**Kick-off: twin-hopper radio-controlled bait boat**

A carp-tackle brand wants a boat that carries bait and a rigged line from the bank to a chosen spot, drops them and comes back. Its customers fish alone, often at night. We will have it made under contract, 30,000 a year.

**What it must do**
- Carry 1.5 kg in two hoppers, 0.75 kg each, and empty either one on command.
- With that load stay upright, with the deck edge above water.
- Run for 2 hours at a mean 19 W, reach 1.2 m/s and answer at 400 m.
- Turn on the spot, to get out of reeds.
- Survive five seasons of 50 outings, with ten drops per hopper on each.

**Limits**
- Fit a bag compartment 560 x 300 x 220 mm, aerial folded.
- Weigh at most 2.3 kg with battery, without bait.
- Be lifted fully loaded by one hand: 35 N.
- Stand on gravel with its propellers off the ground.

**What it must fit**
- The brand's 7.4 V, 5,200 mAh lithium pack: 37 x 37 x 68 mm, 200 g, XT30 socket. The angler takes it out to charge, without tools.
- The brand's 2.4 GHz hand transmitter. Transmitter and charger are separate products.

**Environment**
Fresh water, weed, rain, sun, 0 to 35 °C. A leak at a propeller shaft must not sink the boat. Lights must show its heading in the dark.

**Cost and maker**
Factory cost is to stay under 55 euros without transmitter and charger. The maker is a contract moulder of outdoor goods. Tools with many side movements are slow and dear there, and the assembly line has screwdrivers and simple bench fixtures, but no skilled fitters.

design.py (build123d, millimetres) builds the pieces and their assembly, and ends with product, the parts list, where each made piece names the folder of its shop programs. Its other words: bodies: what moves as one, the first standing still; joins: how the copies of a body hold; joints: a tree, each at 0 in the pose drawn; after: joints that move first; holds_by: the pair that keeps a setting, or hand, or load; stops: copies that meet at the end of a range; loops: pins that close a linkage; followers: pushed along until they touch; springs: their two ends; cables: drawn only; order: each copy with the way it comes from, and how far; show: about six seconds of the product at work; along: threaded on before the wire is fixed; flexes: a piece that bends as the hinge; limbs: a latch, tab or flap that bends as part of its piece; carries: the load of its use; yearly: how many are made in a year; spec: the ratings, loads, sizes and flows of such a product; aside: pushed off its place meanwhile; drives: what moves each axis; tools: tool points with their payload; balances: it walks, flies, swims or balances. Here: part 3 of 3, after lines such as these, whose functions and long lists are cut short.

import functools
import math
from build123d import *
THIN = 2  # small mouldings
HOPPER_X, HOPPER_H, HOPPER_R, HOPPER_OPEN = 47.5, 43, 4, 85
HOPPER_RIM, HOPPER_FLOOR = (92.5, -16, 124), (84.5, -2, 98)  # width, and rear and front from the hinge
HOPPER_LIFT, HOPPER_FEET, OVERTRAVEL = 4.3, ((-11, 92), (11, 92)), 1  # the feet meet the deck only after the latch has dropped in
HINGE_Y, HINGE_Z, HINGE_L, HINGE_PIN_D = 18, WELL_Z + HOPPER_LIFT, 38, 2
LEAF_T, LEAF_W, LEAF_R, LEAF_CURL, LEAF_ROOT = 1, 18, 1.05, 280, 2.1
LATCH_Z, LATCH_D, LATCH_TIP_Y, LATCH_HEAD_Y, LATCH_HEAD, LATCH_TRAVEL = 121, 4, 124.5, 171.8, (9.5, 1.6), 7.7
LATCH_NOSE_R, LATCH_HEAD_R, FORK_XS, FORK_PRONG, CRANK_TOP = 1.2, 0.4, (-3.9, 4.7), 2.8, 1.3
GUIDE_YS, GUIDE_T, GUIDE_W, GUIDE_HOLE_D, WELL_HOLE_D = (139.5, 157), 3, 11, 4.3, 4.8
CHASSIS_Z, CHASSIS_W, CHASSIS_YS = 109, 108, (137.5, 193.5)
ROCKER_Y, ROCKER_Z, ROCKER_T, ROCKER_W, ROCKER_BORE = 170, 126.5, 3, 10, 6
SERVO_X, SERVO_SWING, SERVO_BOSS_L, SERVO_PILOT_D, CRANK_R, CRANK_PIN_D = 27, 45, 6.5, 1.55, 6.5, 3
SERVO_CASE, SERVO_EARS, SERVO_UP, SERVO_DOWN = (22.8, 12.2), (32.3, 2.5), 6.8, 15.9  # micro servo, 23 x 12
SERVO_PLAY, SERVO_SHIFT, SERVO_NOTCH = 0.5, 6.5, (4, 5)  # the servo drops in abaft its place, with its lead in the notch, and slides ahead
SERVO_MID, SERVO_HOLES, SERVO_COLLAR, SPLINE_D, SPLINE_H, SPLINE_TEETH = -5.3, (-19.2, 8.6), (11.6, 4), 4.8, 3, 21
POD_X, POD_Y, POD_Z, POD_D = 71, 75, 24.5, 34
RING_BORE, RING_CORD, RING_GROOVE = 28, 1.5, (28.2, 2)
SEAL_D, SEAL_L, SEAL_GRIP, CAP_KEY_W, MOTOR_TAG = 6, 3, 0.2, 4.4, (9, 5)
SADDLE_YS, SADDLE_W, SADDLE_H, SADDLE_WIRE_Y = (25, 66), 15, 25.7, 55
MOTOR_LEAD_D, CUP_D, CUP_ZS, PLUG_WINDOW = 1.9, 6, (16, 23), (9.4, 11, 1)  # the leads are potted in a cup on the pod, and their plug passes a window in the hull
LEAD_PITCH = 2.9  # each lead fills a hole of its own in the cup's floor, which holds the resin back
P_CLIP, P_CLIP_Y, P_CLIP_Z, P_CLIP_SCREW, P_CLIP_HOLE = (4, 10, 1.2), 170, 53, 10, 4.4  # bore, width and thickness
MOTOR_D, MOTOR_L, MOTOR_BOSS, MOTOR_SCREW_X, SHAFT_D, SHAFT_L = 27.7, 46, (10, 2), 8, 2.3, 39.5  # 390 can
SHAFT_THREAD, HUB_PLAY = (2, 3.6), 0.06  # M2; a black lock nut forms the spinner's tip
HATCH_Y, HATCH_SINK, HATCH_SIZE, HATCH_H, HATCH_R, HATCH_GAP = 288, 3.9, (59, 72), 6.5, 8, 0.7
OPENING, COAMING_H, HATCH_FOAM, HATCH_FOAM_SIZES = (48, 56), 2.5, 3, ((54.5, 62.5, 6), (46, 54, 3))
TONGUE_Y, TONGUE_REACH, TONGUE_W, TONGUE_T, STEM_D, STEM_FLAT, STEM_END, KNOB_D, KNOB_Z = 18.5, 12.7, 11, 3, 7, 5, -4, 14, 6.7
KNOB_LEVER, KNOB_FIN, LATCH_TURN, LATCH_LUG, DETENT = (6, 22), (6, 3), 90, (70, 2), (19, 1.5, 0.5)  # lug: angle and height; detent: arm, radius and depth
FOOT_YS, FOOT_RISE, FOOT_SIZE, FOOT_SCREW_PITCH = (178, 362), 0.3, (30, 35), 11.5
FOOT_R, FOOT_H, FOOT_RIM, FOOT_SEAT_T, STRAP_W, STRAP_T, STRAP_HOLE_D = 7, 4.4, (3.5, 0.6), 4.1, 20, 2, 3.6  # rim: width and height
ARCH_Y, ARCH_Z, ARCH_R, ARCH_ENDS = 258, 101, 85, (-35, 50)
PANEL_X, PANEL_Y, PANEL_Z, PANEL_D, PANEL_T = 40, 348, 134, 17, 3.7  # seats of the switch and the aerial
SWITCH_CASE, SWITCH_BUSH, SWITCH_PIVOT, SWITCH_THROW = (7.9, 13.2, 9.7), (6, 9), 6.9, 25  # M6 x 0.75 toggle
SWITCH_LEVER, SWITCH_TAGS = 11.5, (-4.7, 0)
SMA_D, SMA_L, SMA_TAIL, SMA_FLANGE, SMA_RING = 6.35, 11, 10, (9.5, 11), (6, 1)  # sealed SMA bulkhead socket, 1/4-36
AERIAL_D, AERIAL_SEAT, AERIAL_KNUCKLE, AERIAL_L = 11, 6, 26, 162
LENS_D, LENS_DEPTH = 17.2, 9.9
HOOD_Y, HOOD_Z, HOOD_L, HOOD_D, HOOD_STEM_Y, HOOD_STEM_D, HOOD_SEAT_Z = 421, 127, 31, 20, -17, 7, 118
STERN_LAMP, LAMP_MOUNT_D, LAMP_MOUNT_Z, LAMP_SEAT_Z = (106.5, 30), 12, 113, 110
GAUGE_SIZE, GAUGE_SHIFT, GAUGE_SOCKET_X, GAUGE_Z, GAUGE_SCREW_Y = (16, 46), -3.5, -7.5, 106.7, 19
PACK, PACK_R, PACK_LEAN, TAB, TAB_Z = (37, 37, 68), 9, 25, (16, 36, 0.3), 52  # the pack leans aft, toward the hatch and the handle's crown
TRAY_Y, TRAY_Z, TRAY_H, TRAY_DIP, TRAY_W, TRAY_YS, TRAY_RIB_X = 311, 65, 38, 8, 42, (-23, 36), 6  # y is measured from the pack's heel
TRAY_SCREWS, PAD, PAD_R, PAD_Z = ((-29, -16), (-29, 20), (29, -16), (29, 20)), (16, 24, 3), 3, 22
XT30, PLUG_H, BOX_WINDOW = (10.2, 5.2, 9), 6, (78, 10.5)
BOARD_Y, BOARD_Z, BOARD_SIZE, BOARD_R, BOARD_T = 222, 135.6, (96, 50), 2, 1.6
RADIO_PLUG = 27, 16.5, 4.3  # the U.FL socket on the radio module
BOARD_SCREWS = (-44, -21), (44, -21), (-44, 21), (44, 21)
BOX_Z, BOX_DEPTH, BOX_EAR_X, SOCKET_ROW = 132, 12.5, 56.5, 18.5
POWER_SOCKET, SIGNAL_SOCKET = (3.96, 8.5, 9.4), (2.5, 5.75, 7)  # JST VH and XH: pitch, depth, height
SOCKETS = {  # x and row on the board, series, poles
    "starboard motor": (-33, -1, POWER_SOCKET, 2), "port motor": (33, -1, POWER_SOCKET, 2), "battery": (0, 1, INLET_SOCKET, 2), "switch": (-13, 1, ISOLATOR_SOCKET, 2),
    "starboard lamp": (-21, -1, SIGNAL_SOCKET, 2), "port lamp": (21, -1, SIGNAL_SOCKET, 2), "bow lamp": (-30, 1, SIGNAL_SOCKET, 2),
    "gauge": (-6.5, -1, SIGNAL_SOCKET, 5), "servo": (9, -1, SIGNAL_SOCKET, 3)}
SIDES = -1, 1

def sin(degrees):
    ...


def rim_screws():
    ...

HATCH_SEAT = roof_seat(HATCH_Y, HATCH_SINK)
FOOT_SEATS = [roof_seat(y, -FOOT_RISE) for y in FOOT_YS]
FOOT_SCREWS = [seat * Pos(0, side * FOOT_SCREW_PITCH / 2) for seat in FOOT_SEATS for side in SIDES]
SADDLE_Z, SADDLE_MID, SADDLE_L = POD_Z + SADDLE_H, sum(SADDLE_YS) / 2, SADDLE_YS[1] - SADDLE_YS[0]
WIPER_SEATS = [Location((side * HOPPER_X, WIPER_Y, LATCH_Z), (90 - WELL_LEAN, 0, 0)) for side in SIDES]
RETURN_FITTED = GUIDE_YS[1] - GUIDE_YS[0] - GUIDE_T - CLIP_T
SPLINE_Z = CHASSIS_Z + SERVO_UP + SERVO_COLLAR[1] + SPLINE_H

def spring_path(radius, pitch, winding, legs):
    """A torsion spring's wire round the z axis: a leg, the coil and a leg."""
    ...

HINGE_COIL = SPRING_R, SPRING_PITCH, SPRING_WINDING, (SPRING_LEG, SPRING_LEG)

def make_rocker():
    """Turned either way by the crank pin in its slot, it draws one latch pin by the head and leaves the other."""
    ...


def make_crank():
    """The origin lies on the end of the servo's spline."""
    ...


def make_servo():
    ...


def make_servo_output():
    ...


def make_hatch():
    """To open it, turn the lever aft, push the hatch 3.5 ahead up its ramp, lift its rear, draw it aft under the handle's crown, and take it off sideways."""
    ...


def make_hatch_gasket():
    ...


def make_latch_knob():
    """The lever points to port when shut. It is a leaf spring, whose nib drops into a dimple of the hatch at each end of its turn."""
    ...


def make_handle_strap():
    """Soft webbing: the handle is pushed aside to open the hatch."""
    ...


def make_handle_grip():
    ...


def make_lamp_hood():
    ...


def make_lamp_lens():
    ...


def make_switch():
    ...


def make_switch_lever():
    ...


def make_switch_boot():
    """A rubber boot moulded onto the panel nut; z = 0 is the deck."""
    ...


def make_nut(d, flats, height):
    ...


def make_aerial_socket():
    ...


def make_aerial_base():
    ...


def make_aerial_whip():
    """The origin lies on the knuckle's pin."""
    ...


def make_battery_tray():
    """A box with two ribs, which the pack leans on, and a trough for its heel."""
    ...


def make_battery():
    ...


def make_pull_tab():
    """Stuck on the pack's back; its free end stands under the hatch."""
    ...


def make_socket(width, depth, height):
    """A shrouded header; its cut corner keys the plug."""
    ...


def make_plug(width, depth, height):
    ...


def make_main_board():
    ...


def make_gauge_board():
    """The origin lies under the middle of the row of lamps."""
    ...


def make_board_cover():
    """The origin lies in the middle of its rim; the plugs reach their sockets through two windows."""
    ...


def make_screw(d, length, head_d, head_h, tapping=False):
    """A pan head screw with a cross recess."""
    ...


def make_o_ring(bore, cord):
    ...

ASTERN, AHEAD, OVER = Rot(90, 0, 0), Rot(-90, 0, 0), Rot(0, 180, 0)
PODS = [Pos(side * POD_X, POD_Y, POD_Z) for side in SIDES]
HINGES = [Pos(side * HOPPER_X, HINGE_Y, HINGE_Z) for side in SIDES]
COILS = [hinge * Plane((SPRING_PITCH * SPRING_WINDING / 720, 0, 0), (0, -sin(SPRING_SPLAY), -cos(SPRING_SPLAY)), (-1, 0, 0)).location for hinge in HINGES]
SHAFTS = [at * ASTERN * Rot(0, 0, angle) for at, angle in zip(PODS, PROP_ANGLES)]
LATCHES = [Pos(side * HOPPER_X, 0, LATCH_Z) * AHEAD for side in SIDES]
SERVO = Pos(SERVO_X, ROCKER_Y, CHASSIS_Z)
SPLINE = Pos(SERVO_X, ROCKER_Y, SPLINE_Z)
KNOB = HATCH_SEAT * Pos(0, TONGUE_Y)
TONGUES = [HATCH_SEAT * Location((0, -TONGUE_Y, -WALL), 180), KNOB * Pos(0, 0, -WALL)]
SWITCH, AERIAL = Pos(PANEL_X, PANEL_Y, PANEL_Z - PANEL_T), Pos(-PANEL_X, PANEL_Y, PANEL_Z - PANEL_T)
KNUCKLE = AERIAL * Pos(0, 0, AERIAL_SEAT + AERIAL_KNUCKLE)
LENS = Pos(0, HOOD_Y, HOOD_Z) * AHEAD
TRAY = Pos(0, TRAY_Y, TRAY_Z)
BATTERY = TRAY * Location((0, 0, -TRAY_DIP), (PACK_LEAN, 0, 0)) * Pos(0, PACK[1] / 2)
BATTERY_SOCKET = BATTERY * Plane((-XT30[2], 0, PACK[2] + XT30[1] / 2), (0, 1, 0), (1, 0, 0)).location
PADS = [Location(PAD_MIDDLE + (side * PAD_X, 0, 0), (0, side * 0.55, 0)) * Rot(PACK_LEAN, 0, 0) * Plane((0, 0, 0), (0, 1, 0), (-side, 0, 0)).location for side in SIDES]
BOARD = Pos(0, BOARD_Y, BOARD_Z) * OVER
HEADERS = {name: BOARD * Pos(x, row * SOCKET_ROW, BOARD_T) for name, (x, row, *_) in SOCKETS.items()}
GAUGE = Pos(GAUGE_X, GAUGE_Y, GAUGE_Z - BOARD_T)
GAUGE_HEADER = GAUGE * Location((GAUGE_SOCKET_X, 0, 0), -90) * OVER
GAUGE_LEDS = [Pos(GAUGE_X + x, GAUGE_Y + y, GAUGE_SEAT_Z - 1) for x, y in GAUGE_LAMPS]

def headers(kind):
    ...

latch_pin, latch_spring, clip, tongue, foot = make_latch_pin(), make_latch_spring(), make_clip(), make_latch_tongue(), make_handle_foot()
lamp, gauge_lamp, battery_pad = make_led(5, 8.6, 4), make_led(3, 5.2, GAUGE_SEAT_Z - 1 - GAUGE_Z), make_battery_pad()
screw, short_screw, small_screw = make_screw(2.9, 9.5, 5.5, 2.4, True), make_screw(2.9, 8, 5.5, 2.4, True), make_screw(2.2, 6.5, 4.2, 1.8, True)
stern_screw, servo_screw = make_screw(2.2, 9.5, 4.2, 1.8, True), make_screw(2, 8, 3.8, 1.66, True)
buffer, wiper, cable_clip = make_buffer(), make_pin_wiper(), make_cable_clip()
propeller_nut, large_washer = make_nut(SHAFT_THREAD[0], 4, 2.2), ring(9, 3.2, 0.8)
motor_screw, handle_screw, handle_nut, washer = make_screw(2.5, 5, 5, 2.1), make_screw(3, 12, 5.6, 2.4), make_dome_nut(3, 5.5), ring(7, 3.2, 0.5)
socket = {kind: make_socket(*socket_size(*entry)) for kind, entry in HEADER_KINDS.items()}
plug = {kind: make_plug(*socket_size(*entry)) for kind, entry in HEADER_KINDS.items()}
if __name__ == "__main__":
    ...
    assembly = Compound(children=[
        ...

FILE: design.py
        *[at * Pos(0, 0, GUIDE_YS[0] + GUIDE_T) * clip for at in LATCHES],  # Latch clip
        *[at * Pos(0, 0, GUIDE_YS[1] - RETURN_FITTED) * latch_spring for at in LATCHES],  # Latch spring
        *[at * wiper for at in WIPER_SEATS],  # Pin wiper
        Pos(0, ROCKER_Y, ROCKER_Z) * make_rocker(),  # Rocker-1
        Pos(0, ROCKER_Y, ROCKER_Z + ROCKER_T + 0.2) * large_washer,  # Rocker washer-1
        Pos(0, ROCKER_Y, ROCKER_Z + ROCKER_T + 1) * short_screw,  # Rocker screw-1
        SERVO * make_servo(),  # Servo-1
        SERVO * make_servo_output(),  # Servo output-1
        *[SERVO * Pos(x, 0, SERVO_EARS[1]) * servo_screw for x in SERVO_HOLES],  # Servo screw
        SPLINE * make_crank(),  # Crank-1
        SPLINE * Pos(0, 0, CRANK_TOP) * make_screw(2, 4, 4, 1.6),  # Crank screw-1
        HATCH_SEAT * make_hatch(),  # Hatch-1
        HATCH_SEAT * Pos(0, 0, HATCH_H - THIN - HATCH_FOAM) * make_hatch_gasket(),  # Hatch gasket-1
        KNOB * make_latch_knob(),  # Latch knob-1
        KNOB * Pos(0, 0, HATCH_H + 0.6) * make_o_ring(STEM_D, RING_CORD),  # Knob ring-1
        *[at * tongue for at in TONGUES],  # Latch tongue
        *[at * Pos(0, 0, -TONGUE_T) * OVER * small_screw for at in TONGUES],  # Tongue screw
        Pos(0, ARCH_Y, ARCH_Z) * make_handle_strap(),  # Handle strap-1
        Pos(0, ARCH_Y, ARCH_Z) * make_handle_grip(),  # Handle grip-1
        *[at * Rot(0, 0, turn) * foot for at, turn in zip(FOOT_SEATS, (0, 180))],  # Handle foot
        *[at * Pos(0, 0, FOOT_H) * handle_screw for at in FOOT_SCREWS],  # Handle screw
        *[at * Pos(0, 0, -FOOT_SEAT_T) * OVER * washer for at in FOOT_SCREWS],  # Handle washer
        *[at * Pos(0, 0, -FOOT_SEAT_T - 0.5) * OVER * handle_nut for at in FOOT_SCREWS],  # Handle nut
        Pos(0, HOOD_Y, HOOD_Z) * make_lamp_hood(),  # Lamp hood-1
        LENS * make_lamp_lens(),  # Lamp lens-1
        LENS * Pos(0, 0, -LENS_DEPTH - 1) * lamp,  # Bow lamp-1
        *[Pos(side * STERN_LAMP[0], STERN_LAMP[1], LAMP_SEAT_Z - 1) * lamp for side in SIDES],  # Stern lamp
        GAUGE * make_gauge_board(),  # Gauge board-1
        GAUGE_LEDS[0] * gauge_lamp,  # Red lamp-1
        *[at * gauge_lamp for at in GAUGE_LEDS[1:]],  # Green lamp
        *[GAUGE * Pos(0, side * GAUGE_SCREW_Y) * OVER * small_screw for side in SIDES],  # Gauge screw
        SWITCH * make_switch(),  # Switch-1
        SWITCH * Location((0, 0, SWITCH_PIVOT), (SWITCH_THROW / 2, 0, 0)) * make_switch_lever(),  # Switch lever-1
        SWITCH * Pos(0, 0, PANEL_T) * make_switch_boot(),  # Switch boot-1
        AERIAL * make_aerial_socket(),  # Aerial socket-1
        AERIAL * Pos(0, 0, -0.4 * SMA_RING[1]) * make_o_ring(*SMA_RING),  # Aerial ring-1
        AERIAL * Pos(0, 0, PANEL_T) * make_nut(SMA_D, 8, 1.8),  # Aerial nut-1
        AERIAL * Pos(0, 0, AERIAL_SEAT) * make_aerial_base(),  # Aerial base-1
        KNUCKLE * ASTERN * make_aerial_whip(),  # Aerial whip-1
        TRAY * make_battery_tray(),  # Battery tray-1
        *[TRAY * Pos(x, y, THIN) * screw for x, y in TRAY_SCREWS],  # Tray screw
        *[at * battery_pad for at in PADS],  # Battery pad
        BATTERY * make_battery(),  # Battery-1
        BATTERY * Pos(0, -PACK[1] / 2, TAB_Z + TAB[1] / 2) * ASTERN * make_pull_tab(),  # Pull tab-1
        BATTERY_SOCKET * make_socket(*XT30),  # Battery socket-1
        BATTERY_SOCKET * make_plug(*XT30),  # Battery plug-1
        BOARD * make_main_board(),  # Main board-1
        *[BOARD * Pos(x, y, BOARD_T) * small_screw for x, y in BOARD_SCREWS],  # Board screw
        *[at * socket["Power"] for at in headers("Power")],  # Power socket
        *[at * plug["Power"] for at in headers("Power")],  # Power plug
        *[at * socket["Inlet"] for at in headers("Inlet")],  # Inlet socket
        *[at * plug["Inlet"] for at in headers("Inlet")],  # Inlet plug
        *[at * socket["Isolator"] for at in headers("Isolator")],  # Isolator socket
        *[at * plug["Isolator"] for at in headers("Isolator")],  # Isolator plug
        *[at * socket["Lamp"] for at in headers("Lamp")],  # Lamp socket
        *[at * plug["Lamp"] for at in headers("Lamp")],  # Lamp plug
        *[at * socket["Servo"] for at in headers("Servo")],  # Servo socket
        *[at * plug["Servo"] for at in headers("Servo")],  # Servo plug
        *[at * socket["Gauge"] for at in headers("Gauge")],  # Gauge socket
        *[at * plug["Gauge"] for at in headers("Gauge")],  # Gauge plug
        Pos(0, BOARD_Y, BOX_Z) * make_board_cover(),  # Board cover-1
        *[Pos(side * BOX_EAR_X, BOARD_Y, BOX_Z - THIN) * OVER * small_screw for side in SIDES],  # Cover screw
    ])


def made(name, material, finish, **more):
    return {name: {"folder": name.lower().replace(" ", "_"), "material": material, "finish": finish, **more}}


def bought(name, what, material, finish, grams, **more):
    return {name: {"bought": what, "material": material, "finish": finish, "grams": grams, **more}}


def screws(what, finish, *names):
    return {name: {"bought": what, "material": "stainless steel 304", "finish": finish} for name in names}


def thread(male, d, pitch, start, end, x=0):
    return {"male": male, "d": d, "pitch": pitch, "from": [x, 0, start], "to": [x, 0, end]}


def copies(name, *numbers):
    return [f"{name}-{k}" for k in numbers]


def spot(place, x=0, y=0, z=0):
    return list((place * Pos(x, y, z)).position)


def way(place, z=1):
    return list((place * Pos(0, 0, z)).position - place.position)


def put(names, towards=None, travel=40):
    return {"put": names.split(", ") if isinstance(names, str) else names, **({"from": towards, "travel": travel} if towards else {})}


def lead(d, colour, *through):
    return {"d": d, "finish": f"{colour} plastic", "through": [["boat", list(point), list(heading)] for point, heading in through]}


def plug_end(name, pole=0):
    """Where a lead enters its plug on the main board, heading into it."""
    series = SOCKETS[name][2]
    return spot(HEADERS[name], pole * series[0] / 2, 0, series[2] + PLUG_H), UP


def rise_to(name, pole):
    """The last, upright run of a lead to the main board."""
    (x, y, _), _ = end = plug_end(name, pole)
    return ((x, y, 108), UP), end


UP, DOWN, FORE, AFT, PORT, STARBOARD = [0, 0, 1], [0, 0, -1], [0, 1, 0], [0, -1, 0], [-1, 0, 0], [1, 0, 0]
SATIN, GLOSS, STAINLESS = "#2b2c30 plastic", "#141518 plastic", "stainless steel 304"
NAMES = {-1: "port", 1: "starboard"}
HOPPER_SHUT = -round(math.degrees(OVERTRAVEL / (HOPPER_FEET[0][1] + 4)), 1)
HANDLE_ENDS, HANDLE_SWING = [spot(seat, 0, -side * FOOT_SIZE[1] / 2, STRAP_T / 2) for side, seat in zip(SIDES, FOOT_SEATS)], 40
HATCH_PARTS = "Hatch-1", "Hatch gasket-1", "Latch knob-1", "detent", "Knob ring-1", *copies("Latch tongue", 1, 2), *copies("Tongue screw", 1, 2)
POLES = (-1, "red"), (1, "black")
MOTOR = "brushed DC motor 390, 7.4 V, 8000 rpm, with suppression capacitors and a 40 mm stainless shaft with a cross hole and an M2 end"
PACK_UNIT = "lithium-ion battery pack 7.4 V 5200 mAh, four 18650 cells, with protection board, thermistor and XT30 socket"
SERVO_UNIT = "hobby servo micro 13 g, metal gears, 0.18 N m"
SWITCH_UNIT = "toggle switch M6, on-off, SPST, 6 A 125 V"
AERIAL_UNIT = "2.4 GHz 5 dBi rubber aerial with friction hinge and SMA plug"
CONNECTORS = {"Power": "JST VH 2-pole connector, 10 A", "Inlet": "XT30 board connector, 15 A", "Isolator": "JST VH 3-pole connector without its middle pin, 10 A",
              "Lamp": "JST XH 2-pole connector", "Servo": "JST XH 3-pole connector", "Gauge": "JST XH 5-pole connector"}


def pod_steps(k):
    """Port is 1, starboard 2. The plugged lead's bare ends go in through the cup and out of the pod's mouth; they are soldered on, drawn back as the motor goes in, and potted."""
    return [{"group": f"cap {k}", "steps": [put(f"Pod cap-{k}"), put(f"Shaft seal-{k}", FORE, 25), put(f"Shaft bush-{k}", FORE, 25), put(f"Pod ring-{k}", FORE, 10)]},
            {"group": f"pod {k}", "steps": [
                put(f"Motor-{k}, Motor shaft-{k}"), put(f"Motor plate-{k}", AFT), put(copies("Motor screw", 2 * k - 1, 2 * k), AFT), put(f"Pod-{k}", FORE, 70),
                put(f"@cap {k}", AFT), put(f"Cap screw-{k}", UP, 15), put(f"Drive pin-{k}", way(SHAFTS[k - 1] * AHEAD), 25), put(f"Propeller-{k}", AFT, 20), put(f"Propeller nut-{k}", AFT, 10),
                {"put": [f"Potting-{k}"], "in_place": "poured"}, put(f"Pod gasket-{k}", UP, 10)]},
            put(f"@pod {k}", DOWN, 60)]


def hopper_parts(k):
    """The copies that swing with a hopper."""
    return [f"Hopper-{k}", f"Hinge leaf-{k + 2}", f"Catch-{k}", *copies("Hinge screw", 2 * k + 3, 2 * k + 4), *copies("Catch screw", 2 * k - 1, 2 * k)]


def hopper_steps(k):
    # The hinge is riveted on the bench. Its screws are driven while it stands open, and the buffer goes in last; here the other leaf is moved aside
    return [{"group": f"coil {k}", "steps": [put(f"Hopper spring-{k}"), put(f"Spring sleeve-{k}", STARBOARD, 25)]},
            {"group": f"hinge {k}", "steps": [put(f"Hinge leaf-{k}"), put(f"Hinge leaf-{k + 2}", UP, 15), put(f"@coil {k}", AFT, 30), put(f"Hinge pin-{k}", STARBOARD, HINGE_L + 4)]},
            {"group": f"hopper {k}", "steps": [
                put(f"Hopper-{k}"), put(f"@hinge {k}", DOWN, 20),
                {**put(copies("Hinge screw", 2 * k + 3, 2 * k + 4), DOWN, 15), "aside": {f"{name}-{k}": [0, -2 * LEAF_W, -2 * LEAF_W] for name in ("Hinge leaf", "Hinge pin", "Hopper spring", "Spring sleeve")}},
                put(f"Catch-{k}", DOWN, 30), put(copies("Catch screw", 2 * k - 1, 2 * k), DOWN, 15)]},
            {**put(f"@hopper {k}", UP, 80), "aside": {f"Latch {part}-{k}": [0, LATCH_TRAVEL, 0] for part in ("pin", "clip")}},
            {**put(copies("Hinge screw", 2 * k - 1, 2 * k), UP, 20), "aside": {name: [0, -HOPPER_RIM[2], 20] for name in hopper_parts(k)}}, put(f"Buffer-{k}", AFT, 20)]


def motor_lead(side, pole, colour):
    """A bight lies on the hull's floor, so that the deck can stand on its edge beside the hull while the lead is plugged in."""
    x, y = side * POD_X, POD_Y + SADDLE_WIRE_Y
    potted, run, held = x - pole * LEAD_PITCH / 2, x - pole * 0.97, P_CLIP_Z + P_CLIP[2] + P_CLIP[0] / 2
    return lead(MOTOR_LEAD_D, colour, ((x - pole * MOTOR_TAG[0], POD_Y + MOTOR_L + MOTOR_TAG[1], POD_Z), (pole * 0.6, 0.7, 0.4)),
                ((potted, y, POD_Z + 11), UP), ((potted, y, SADDLE_Z + 4), UP), ((run, y + 10, held + 7), FORE), *(((run, P_CLIP_Y + end * P_CLIP[1] / 2, held), FORE) for end in SIDES),
                ((run, 235, 70), FORE), ((run, 300, 74), FORE), ((side * 60, 315 - side * pole, 76), (-side, 0, 0)), ((side * 48 + pole, 295, 75), AFT), ((side * 42 + pole, 225, 76), AFT),
                *rise_to(f"{NAMES[side]} motor", pole))


def battery_lead(pole, colour):
    """Long enough to draw the pack out through the hatch and unplug it in the open."""
    (x, y, z), beside = spot(BATTERY_SOCKET, pole * 2.5, 0, XT30[2] + PLUG_H), TRAY_W / 2 + 6
    return lead(1.8, colour, ((x, y, z), STARBOARD), ((beside, y - 6, z - 16), DOWN), ((beside, y - 20, 80), AFT), ((8 - pole * 2, 252, 76), (-0.6, -1, 0)), *rise_to("battery", pole))


def stern_lead(side, pole, colour):
    x, y = side * STERN_LAMP[0] + pole * 1.27, STERN_LAMP[1]
    return lead(1, colour, ((x, y, LAMP_SEAT_Z - 5), DOWN), ((x - side * 8, y + 16, 93), FORE), ((side * 64 + pole, 165, 92), FORE), *rise_to(f"{NAMES[side]} lamp", pole))


def forward_lead(d, colour, start, x, socket):
    """From a fitting on the foredeck, past the battery, to the main board."""
    return lead(d, colour, *start, ((x, HATCH_Y + 25, 100), AFT), ((x, HATCH_Y - 20, 98), AFT), ((socket[0][0], socket[0][1], 110), UP), socket)


product = {
    "name": "Twin-hopper radio-controlled bait boat",
    "yearly": 30000,
    "pieces": {
        **made("Hull", "ABS", GLOSS), **made("Deck", "ABS", SATIN), **made("Hopper", "ABS", SATIN),
        **made("Pod", "ABS", GLOSS), **made("Pod cap", "ABS", GLOSS), **made("Motor plate", "PA6-GF30", GLOSS), **made("Propeller", "PA6", GLOSS),
        **made("Port guard", "ABS", GLOSS), **made("Starboard guard", "ABS", GLOSS), **made("Pod gasket", "rubber EPDM", "black rubber"),
        **made("Hinge leaf", STAINLESS, "stainless steel"), **made("Hinge pin", STAINLESS, "stainless steel", set=True), **made("Catch", STAINLESS, "stainless steel"),
        **made("Hopper spring", "stainless spring steel 301", "stainless steel"), **made("Trim weight", "mild steel S235", "zinc steel"),
        **made("Latch pin", STAINLESS, "stainless steel"), **made("Latch spring", STAINLESS, "stainless steel"), **made("Pin wiper", "foam", "black foam"),
        **made("Release frame", "ABS", GLOSS), **made("Rocker", "acetal (POM)", "white plastic"), **made("Crank", "PA6-GF30", GLOSS),
        **made("Hatch", "ABS", SATIN), **made("Hatch gasket", "foam", "black foam"), **made("Latch knob", "acetal (POM)", SATIN), **made("Latch tongue", "acetal (POM)", GLOSS),
        **made("Handle strap", "fabric", "black fabric"), **made("Handle grip", "TPE", "#26272a rubber"), **made("Handle foot", "ABS", GLOSS),
        **made("Lamp hood", "ABS", SATIN), **made("Lamp lens", "PC", "clear"),
        **made("Battery tray", "ABS", GLOSS), **made("Battery pad", "foam", "black foam"), **made("Pull tab", "PET", "red plastic", flexible=True), **made("Board cover", "ABS", GLOSS),
        **made("Main board", "FR4", "green"), **made("Gauge board", "FR4", "green"),
        **bought("Rim seal", "silicone O-ring cord 3.2 mm, 40 Shore A, joined to a ring", "silicone", "white rubber", 11.5),
        **bought("Motor", MOTOR, "steel", "zinc steel", 96, threads=[thread(False, 2.5, 0.45, 0, -3.5, side * MOTOR_SCREW_X) for side in SIDES]),
        **bought("Motor shaft", MOTOR, "stainless steel 420", "steel", 1.4, threads=[thread(True, SHAFT_THREAD[0], 0.4, SHAFT_L - SHAFT_THREAD[1], SHAFT_L)]),
        **bought("Shaft seal", "double-lip rotary shaft seal 2.3 x 6 x 3, greased", "rubber NBR", "black rubber", 0.1),
        **bought("Shaft bush", "sintered bronze bush 2.3 x 7 x 4", "sintered bronze", "bronze", 0.9), **screws("ISO2338 1.2x5", "stainless steel", "Drive pin"),
        **bought("Potting", "epoxy potting resin", "epoxy", "black plastic", 0.2),
        **bought("Spring sleeve", "nylon round spacer 4.5 x 2.2 x 18, black", "PA6", "black plastic", 0.2),
        **bought("Cable clip", "nylon P-clip 4 mm, 10 wide, M4, black", "PA6", "black plastic", 0.6), "Buffer": {"bought": "FOOT 8x5", "finish": "black rubber"},
        **bought("Servo", SERVO_UNIT, "PA6-GF30", "black plastic", 12.7), **bought("Servo output", SERVO_UNIT, "brass", "brass", 0.7, threads=[thread(False, 2, 0.4, SPLINE_Z - CHASSIS_Z, SPLINE_Z - CHASSIS_Z - SPLINE_H - 1)]),
        **bought("Switch", SWITCH_UNIT, "brass", "nickel plated", 3.4, threads=[thread(True, SWITCH_BUSH[0], 0.75, 0.5, SWITCH_BUSH[1])]), **bought("Switch lever", SWITCH_UNIT, "brass", "chrome", 0.9),
        **bought("Switch boot", "sealing boot with M6 x 0.75 nut for a toggle switch", "silicone", "black rubber", 1.5, threads=[thread(False, SWITCH_BUSH[0], 0.75, 0, SWITCH_BUSH[1] - PANEL_T)]),
        **bought("Aerial socket", "sealed SMA bulkhead socket with U.FL pigtail", "brass", "brass", 4, threads=[thread(True, SMA_D, 25.4 / 36, 0.5, SMA_L)]),
        **bought("Aerial nut", "SMA panel nut 1/4-36", "brass", "brass", 0.4, threads=[thread(False, SMA_D, 25.4 / 36, 0, 1.8)]),
        **bought("Aerial base", AERIAL_UNIT, "PC-ABS", GLOSS, 7, threads=[thread(False, SMA_D, 25.4 / 36, 0, SMA_L - AERIAL_SEAT)]), **bought("Aerial whip", AERIAL_UNIT, "PC-ABS", GLOSS, 13),
        **bought("Battery", PACK_UNIT, "lithium cells in PVC", "#2a5db0 plastic", 200),
        **bought("Battery socket", PACK_UNIT, "PA6", "yellow plastic", 1), **bought("Battery plug", "XT30 connector plug, 15 A", "PA6", "yellow plastic", 1),

        **{name: entry for kind, what in CONNECTORS.items() for half in ("socket", "plug") for name, entry in bought(f"{kind} {half}", what, "PA6", "white plastic", 0.6).items()},
        "Bow lamp": {"bought": "LED 5", "finish": "clear"}, "Stern lamp": {"bought": "LED 5", "finish": "clear"},
        **bought("Red lamp", "red LED 3 mm", "epoxy", "red plastic", 0.1), **bought("Green lamp", "green LED 3 mm", "epoxy", "green plastic", 0.1),
        "Pod ring": {"bought": "ORING 28x1.5", "material": "rubber NBR"}, "Knob ring": {"bought": "ORING 7x1.5", "material": "rubber NBR"},
        "Aerial ring": {"bought": "ORING 6x1", "material": "rubber NBR"},
        **screws("TAPPING 2.9x8", "blackened steel", "Rim screw", "Rocker screw"), **screws("TAPPING 2.2x9.5", "blackened steel", "Stern screw"),
        **screws("TAPPING 2.2x8", "blackened steel", "Sunk screw"), **screws("TAPPING 2.9x19", "stainless steel", "Trim screw"),
        **screws("TAPPING 2.9x9.5", "stainless steel", "Pod screw", "Frame screw", "Tray screw", "Clip screw"),
        **screws("TAPPING 2x8", "stainless steel", "Servo screw"),
        **screws("TAPPING 2.2x6.5", "blackened steel", "Cap screw", "Hinge screw"),
        **screws("TAPPING 2.2x6.5", "stainless steel", "Guard screw", "Catch screw", "Tongue screw", "Gauge screw", "Board screw", "Cover screw"),
        # The machine screws of motors, crank and handle go in with a thread locker that is safe on plastics
        **screws("ISO7045 M2.5x5", "stainless steel", "Motor screw"), **screws("ISO7045 M2x4", "stainless steel", "Crank screw"),
        **screws("ISO7045 M3x12", "stainless steel", "Handle screw"), **screws("DIN1587 M3", "stainless steel", "Handle nut"),
        "Handle washer": {"bought": "NYLON M3", "finish": "white plastic"},  # with the dome nut it seals the screw's hole
        **screws("ISO10511 M2", "blackened steel", "Propeller nut"), **screws("DIN6799 3.2", "stainless steel", "Latch clip"),
        **{name: entry for use in ("Rocker", "Clip") for name, entry in bought(f"{use} washer", "large washer ISO 7093 M3", STAINLESS, "stainless steel", 0.35).items()},
    },
    "bodies": {
        "boat": ["Hull-1"],
        **{f"{NAMES[side]} propeller": [f"Propeller-{k}", f"Motor shaft-{k}", f"Drive pin-{k}", f"Propeller nut-{k}"] for k, side in enumerate(SIDES, 1)},
        **{f"{NAMES[side]} hopper": hopper_parts(k) for k, side in enumerate(SIDES, 1)},
        # Latch pins, their guides and the rocker's prongs and slot get silicone grease
        **{f"{NAMES[side]} latch": [f"Latch pin-{k}", f"Latch clip-{k}"] for k, side in enumerate(SIDES, 1)},
        "crank": ["Crank-1", "Servo output-1", "Crank screw-1"], "rocker": ["Rocker-1"],
        "hatch latch": ["Latch knob-1", "Latch tongue-2", "Tongue screw-2"], "handle": ["Handle grip-1"], "switch": ["Switch lever-1"], "aerial": ["Aerial whip-1"],
    },
    "joins": [
        *[[f"Shaft {part}-{k}", f"Pod cap-{k}", "press"] for part in ("seal", "bush") for k in (1, 2)], *[[f"Potting-{k}", f"Pod-{k}", "glue"] for k in (1, 2)], *[[f"Buffer-{k}", "Deck-1", "glue"] for k in (1, 2)],
        *[[f"Hinge pin-{k}", f"Hinge leaf-{k}", "stake"] for k in (1, 2)],
        ["Handle grip-1", "Handle strap-1", "overmould"], ["Hatch gasket-1", "Hatch-1", "glue"],
        ["Lamp hood-1", "Deck-1", "glue"], ["Lamp lens-1", "Lamp hood-1", "glue"], ["Bow lamp-1", "Lamp lens-1", "glue"],
        # A bead of silicone seals each lamp in its hole
        *[[lamp, "Deck-1", "glue"] for lamp in (*copies("Stern lamp", 1, 2), "Red lamp-1", *copies("Green lamp", 1, 2, 3))],
        *[[part, "Gauge board-1", "solder"] for part in ("Red lamp-1", *copies("Green lamp", 1, 2, 3), "Gauge socket-2")],
        *[[part, "Main board-1", "solder"] for part in (*copies("Power socket", 1, 2), "Inlet socket-1", "Isolator socket-1", *copies("Lamp socket", 1, 2, 3), "Servo socket-1", "Gauge socket-1")],
        *[[part, "Battery tray-1", "glue"] for part in copies("Battery pad", 1, 2)], *[[part, "Battery-1", "glue"] for part in ("Pull tab-1", "Battery socket-1")],
        ["Battery-1", "Battery tray-1", "rests"],  # the two foam pads steady it with about 13 N
    ],
    "joints": [
        *[{"name": f"{NAMES[side]} propeller", "type": "hinge", "on": "boat", "moves": f"{NAMES[side]} propeller", "at": spot(at), "axis": FORE} for side, at in zip(SIDES, PODS)],
        {"name": "servo", "type": "hinge", "on": "boat", "moves": "crank", "at": spot(SPLINE), "axis": UP, "range": [-SERVO_SWING, SERVO_SWING]},
        {"name": "rocker", "type": "hinge", "on": "boat", "moves": "rocker", "at": [0, ROCKER_Y, ROCKER_Z], "axis": UP},
        *[{"name": f"{NAMES[side]} latch", "type": "slide", "on": "boat", "moves": f"{NAMES[side]} latch", "at": spot(at, z=LATCH_TIP_Y), "axis": FORE, "range": [0, LATCH_TRAVEL]} for side, at in zip(SIDES, LATCHES)],
        *[{"name": f"{NAMES[side]} hopper", "type": "hinge", "on": "boat", "moves": f"{NAMES[side]} hopper", "at": spot(at), "axis": STARBOARD, "range": [HOPPER_SHUT, HOPPER_OPEN],
           "after": {"servo": side * SERVO_SWING}, "holds_by": [f"Catch-{k}", f"Latch pin-{k}"]} for k, (side, at) in enumerate(zip(SIDES, HINGES), 1)],
        {"name": "hatch latch", "type": "hinge", "on": "boat", "moves": "hatch latch", "at": spot(KNOB), "axis": way(KNOB), "range": [0, LATCH_TURN], "holds_by": ["Latch knob-1", "Hatch-1"]},
        {"name": "handle", "type": "hinge", "on": "boat", "moves": "handle", "at": HANDLE_ENDS[0], "axis": list(Vector(HANDLE_ENDS[1]) - Vector(HANDLE_ENDS[0])), "range": [0, HANDLE_SWING], "flexes": "Handle strap-1"},
        {"name": "switch", "type": "hinge", "on": "boat", "moves": "switch", "at": spot(SWITCH, z=SWITCH_PIVOT), "axis": PORT, "range": [0, SWITCH_THROW], "holds_by": ["Switch lever-1", "Switch-1"], "flexes": "Switch boot-1"},
        {"name": "aerial", "type": "hinge", "on": "boat", "moves": "aerial", "at": spot(KNUCKLE), "axis": PORT, "range": [0, 90], "holds_by": ["Aerial whip-1", "Aerial base-1"]},
    ],
    "limbs": [{"name": "detent", "of": "Latch knob-1", "box": [[-KNOB_LEVER[1] - 1, -KNOB_LEVER[0], HATCH_H - 1], [-KNOB_D / 2 - 0.5, KNOB_LEVER[0], KNOB_Z + THIN + KNOB_FIN[1] + 1]],
               "at": spot(KNOB, -KNOB_D / 2 - 0.5, 0, KNOB_Z + THIN / 2), "axis": way(KNOB * AHEAD), "range": [0, 3]}],
    "stops": [*[{"joint": f"{NAMES[side]} hopper", "at": angle, "between": [f"Hopper-{k}", stop]} for k, side in enumerate(SIDES, 1) for angle, stop in ((HOPPER_SHUT, "Deck-1"), (HOPPER_OPEN, f"Buffer-{k}"))],
              *[{"joint": "hatch latch", "at": angle, "between": ["Latch tongue-2", "Hatch-1"]} for angle in (0, LATCH_TURN)]],
    "loops": [{"between": ["rocker", "crank"], "type": "slot", "at": [SERVO_X + CRANK_R, ROCKER_Y, ROCKER_Z + ROCKER_T / 2], "axis": UP, "along": STARBOARD}],
    "followers": [*[{"joint": f"{NAMES[side]} latch", "between": [f"Latch pin-{k}", "Rocker-1"], "toward": -1} for k, side in enumerate(SIDES, 1)],
                  {"joint": "detent", "between": ["detent", "Hatch-1"], "toward": -1}],
    "springs": [
        *[{"copy": f"Hopper spring-{k}", "from": ["boat", spot(at, *spring_path(*HINGE_COIL)[0])], "to": [f"{NAMES[side]} hopper", spot(at, *spring_path(*HINGE_COIL)[2])]}
          for k, (side, at) in enumerate(zip(SIDES, COILS), 1)],
        *[{"copy": f"Latch spring-{k}", "from": ["boat", spot(at, z=GUIDE_YS[1])], "to": [f"{NAMES[side]} latch", spot(at, z=GUIDE_YS[1] - RETURN_FITTED)]} for k, (side, at) in enumerate(zip(SIDES, LATCHES), 1)],
    ],
    "drives": [
        # Each motor gives 8.6 mN m an ampere. At full throttle it turns its propeller at 6500 rpm on 1.3 A; its bridge limits it to 2.5 A
        *[{"joint": f"{NAMES[side]} propeller", "by": [f"Motor-{k}", f"Motor shaft-{k}"], "rated": 0.01, "peak": 0.02, "speed": 39000} for k, side in enumerate(SIDES, 1)],
        {"joint": "servo", "by": ["Servo-1", "Servo output-1"], "rated": 0.06, "peak": 0.18, "speed": 600},
    ],
    "tools": [{"on": f"Hopper-{k}", "at": spot(at, 0, 50, HOPPER_H / 2), "payload_kg": 0.75} for k, at in enumerate(HINGES, 1)],
    "carries": [{"on": ["Hopper-1", "Hopper-2"], "newtons": 15}],
    "balances": True,
    # Battery rail: 7.4 V from the pack, 6 A at most, through a lead with an XT30 at each end, the toggle switch and a 6.3 A fuse on the main board; the switch is the stop and cuts all drives.
    #   Battery, switch and motors each have a kind of plug of their own.
    #   Port and starboard motor: a 0.2 ohm bridge chip each, which chops at 2.5 A and reports its current, and two 0.75 mm2 leads through a clip and the potting into the pod.
    # 5 V rail: step-down converter on the battery rail, 2 A.
    #   Servo (0.8 A stalled, its own potentiometer inside): three-core lead, pulses from the controller.
    #   Bow lamp and two stern lamps (15 mA each): two leads each, switched by a transistor. Charge gauge (four lamps, 5 mA each): five-core lead, pin 1 to pin 1.
    # 3.3 V rail: regulator on the 5 V rail, 0.15 A, for the controller and the 2.4 GHz module.
    #   The module is an amplified one (E01-ML01SP4, 20 dBm), and the aerial's pigtail clips onto its U.FL socket.
    #   The controller reads the pack's voltage on a divider, and stops both motors when the signal is lost.
    #   It reads each motor's current too, and throttles a fouled one to 1.8 A after three seconds.
    "cables": [
        *[motor_lead(side, pole, colour) for side in SIDES for pole, colour in POLES],
        *[stern_lead(side, pole, colour) for side in SIDES for pole, colour in POLES],
        *[battery_lead(pole, colour) for pole, colour in POLES],
        *[forward_lead(1.8, "red", [(spot(SWITCH, 0, y, -SWITCH_CASE[2] - 4.2), DOWN)], 33 - pole * 1.5, plug_end("switch", pole)) for y, pole in zip(SWITCH_TAGS, (1, -1))],
        *[forward_lead(1, colour, [(spot(LENS, pole * 1.27, 0, -LENS_DEPTH - 5), (0, -1, -0.5)), ((pole * 0.7, HOOD_Y + HOOD_STEM_Y, HOOD_SEAT_Z + 1), DOWN), ((pole * 0.7, HOOD_Y + HOOD_STEM_Y, HOOD_SEAT_Z - 8), DOWN), ((20 + pole, 370, 96), (0.4, -1, 0))],
                       42 - pole, plug_end("bow lamp", pole)) for pole, colour in POLES],
        *[lead(1.1, colour, (spot(SERVO, SERVO_MID + SERVO_CASE[0] / 2, 1.1 * k, 4 - SERVO_DOWN), STARBOARD), ((46 - 1.1 * k, 182, 95), FORE), ((20, 196 - 1.1 * k, 94), PORT), *rise_to("servo", 2 * k))
          for k, colour in enumerate(("orange", "red", "brown"), -1)],
        *[lead(1, colour, (spot(GAUGE_HEADER, k * SIGNAL_SOCKET[0], 0, SIGNAL_SOCKET[2] + PLUG_H), DOWN), ((66, 180 + 1.1 * k, 80), PORT), ((25, 203 + 1.1 * k, 84), PORT), *rise_to("gauge", 2 * k))
          for k, colour in enumerate(("black", "red", "green", "yellow", "white"), -2)],
        forward_lead(1.2, "grey", [(spot(AERIAL, z=-SMA_TAIL), DOWN)], -36, (spot(BOARD, *RADIO_PLUG), UP)),
    ],
    "order": [
        put("Hull-1"), *pod_steps(1), *pod_steps(2), put(copies("Pod screw", 1, 2, 3, 4), UP, 70),
        *[put(copies(name, 1, 2), UP, 70) for name in ("Cable clip", "Clip washer", "Clip screw")],
        put("Port guard-1, Starboard guard-1", DOWN, 60), put(copies("Guard screw", *range(1, 9)), DOWN, 60),
        {"group": "tray", "steps": [put("Battery tray-1"), *[{"put": [f"Battery pad-{k}"], "path": [[-3 * side, 0, 0], [0, 0, 60]]} for k, side in enumerate(SIDES, 1)]]},
        put("@tray", UP, 70), put(copies("Tray screw", 1, 2, 3, 4), UP, 70),
        put("Trim weight-1", UP, 40), put("Trim screw-1, Trim screw-2", UP, 40), put("Rim seal-1", UP, 30),
        {"group": "release", "steps": [
            put("Release frame-1"), {"put": ["Servo-1", "Servo output-1"], "path": [[0, -SERVO_SHIFT, 0], [0, 0, 40]]}, put("Servo screw-1, Servo screw-2", UP), put("Crank-1", UP, 15), put("Crank screw-1", UP, 15),
            put("Latch spring-1, Latch spring-2", UP, 20), put("Latch pin-1, Latch pin-2", FORE, 60), put("Latch clip-1, Latch clip-2", UP, 15), put("Pin wiper-1, Pin wiper-2", AFT, 20),
            put("Rocker-1", UP, 20), put("Rocker washer-1", UP, 15), put("Rocker screw-1", UP, 15)]},
        {"group": "controller", "steps": [put("Main board-1"), *[put([f"{kind} socket-{k}", f"{kind} plug-{k}"], DOWN, 20) for kind, count in (("Power", 2), ("Inlet", 1), ("Isolator", 1), ("Lamp", 3), ("Servo", 1), ("Gauge", 1)) for k in range(1, count + 1)]]},
        {"group": "gauge", "steps": [put("Gauge board-1"), put(["Red lamp-1", *copies("Green lamp", 1, 2, 3)], UP, 15), put("Gauge socket-2, Gauge plug-2", DOWN, 20)]},
        {"group": "bow lamp", "steps": [put("Lamp lens-1"), put("Bow lamp-1", AFT, 15), put("Lamp hood-1", AFT, 25)]},
        {"group": "hatch", "steps": [put("Hatch-1"), put("Hatch gasket-1", way(KNOB, -1), 15), put("Knob ring-1", way(KNOB), 10), put("Latch knob-1", way(KNOB), 20)]},
        {"group": "aerial socket", "steps": [put("Aerial socket-1"), put("Aerial ring-1", UP, 15)]},
        {"group": "handle", "steps": [put("Handle strap-1"), put("Handle grip-1", UP)]},
        {"group": "deck", "steps": [
            put("Deck-1"), put("Stern lamp-1, Stern lamp-2", DOWN), put("@bow lamp", UP), put("@gauge", DOWN), put("Gauge screw-1, Gauge screw-2", DOWN),
            {"put": ["Switch-1", "Switch lever-1"], "path": [[0, 0, -9.5], [0, 10 * sin(SWITCH_THROW / 2), -10], [0, 0, -50]]}, put("Switch boot-1", UP), put("@aerial socket", DOWN, 60), put("Aerial nut-1", UP),
            put("@hatch", way(KNOB)), put("Latch tongue-1, Latch tongue-2", way(KNOB, -1), 60), put("Tongue screw-1, Tongue screw-2", way(KNOB, -1), 60), put("@handle", UP, 60),
            *[step for k, seat in enumerate(FOOT_SEATS, 1) for step in (
                {"put": [f"Handle foot-{k}"], "path": [way(seat, 3), [0, 20 * k - 30, 0], [0, 0, 60]]}, put(copies("Handle screw", 2 * k - 1, 2 * k), way(seat), 60),
                put(copies("Handle washer", 2 * k - 1, 2 * k), way(seat, -1), 60), put(copies("Handle nut", 2 * k - 1, 2 * k), way(seat, -1), 60))],
            {"put": ["@release"], "path": [[0, 14, 0], [0, 0, -60]]}, put(copies("Frame screw", 1, 2, 3, 4), DOWN, 50),
            put("@controller", DOWN, 50), put(copies("Board screw", 1, 2, 3, 4), DOWN, 50), put("Board cover-1", DOWN, 50), put("Cover screw-1, Cover screw-2", DOWN, 50)]},
        put("@deck", UP, 60), put(copies("Rim screw", *range(1, len(rim_screws()) + 1)), UP, 30), put([*copies("Stern screw", 1, 2), *copies("Sunk screw", 1, 2, 3, 4)], DOWN, 30),
        *hopper_steps(1), *hopper_steps(2),
        {"group": "pack", "steps": [put("Battery-1, Battery socket-1"), put("Pull tab-1", way(BATTERY * ASTERN), 10), put("Battery plug-1", STARBOARD, 15)]},
        # The pack goes in as the angler puts it in: with the hatch off and the soft handle pushed aside
        {**put("@pack", way(BATTERY), 120), "aside": {**{name: [-HATCH_SIZE[0] - 10, 0, 40] for name in HATCH_PARTS}, "Handle grip-1": [35, 0, 0], "Handle strap-1": [35, 0, 0]}},
        put("Aerial base-1, Aerial whip-1", UP, 50),
    ],
    "show": [
        {"move": {"aerial": 90, "switch": SWITCH_THROW}, "seconds": 0.8}, {"light": True, "seconds": 0.3},
        {"move": {"port propeller": 1440, "starboard propeller": 1440}, "seconds": 1.6, "steady": True},
        {"move": {"port propeller": 2160, "starboard propeller": 720}, "seconds": 0.8, "steady": True},
        {"move": {"servo": -SERVO_SWING}, "seconds": 0.3}, {"move": {"port hopper": HOPPER_OPEN}, "seconds": 0.7},
        {"move": {"servo": SERVO_SWING}, "seconds": 0.4}, {"move": {"starboard hopper": HOPPER_OPEN}, "seconds": 0.7},
        {"move": {"servo": 0, "port propeller": 2880, "starboard propeller": 1440}, "seconds": 0.8},
    ],
    "spec": {
        "size": [270, 500, None], "grams": 2000, "volts": 7.4, "watts": 19, "run_hours": 2,
        "loads": [{"on": "Handle grip-1", "newtons": 35, "way": UP}, *[{"on": f"Hopper-{k}", "newtons": 7.5, "way": DOWN} for k in (1, 2)]],
    },
}
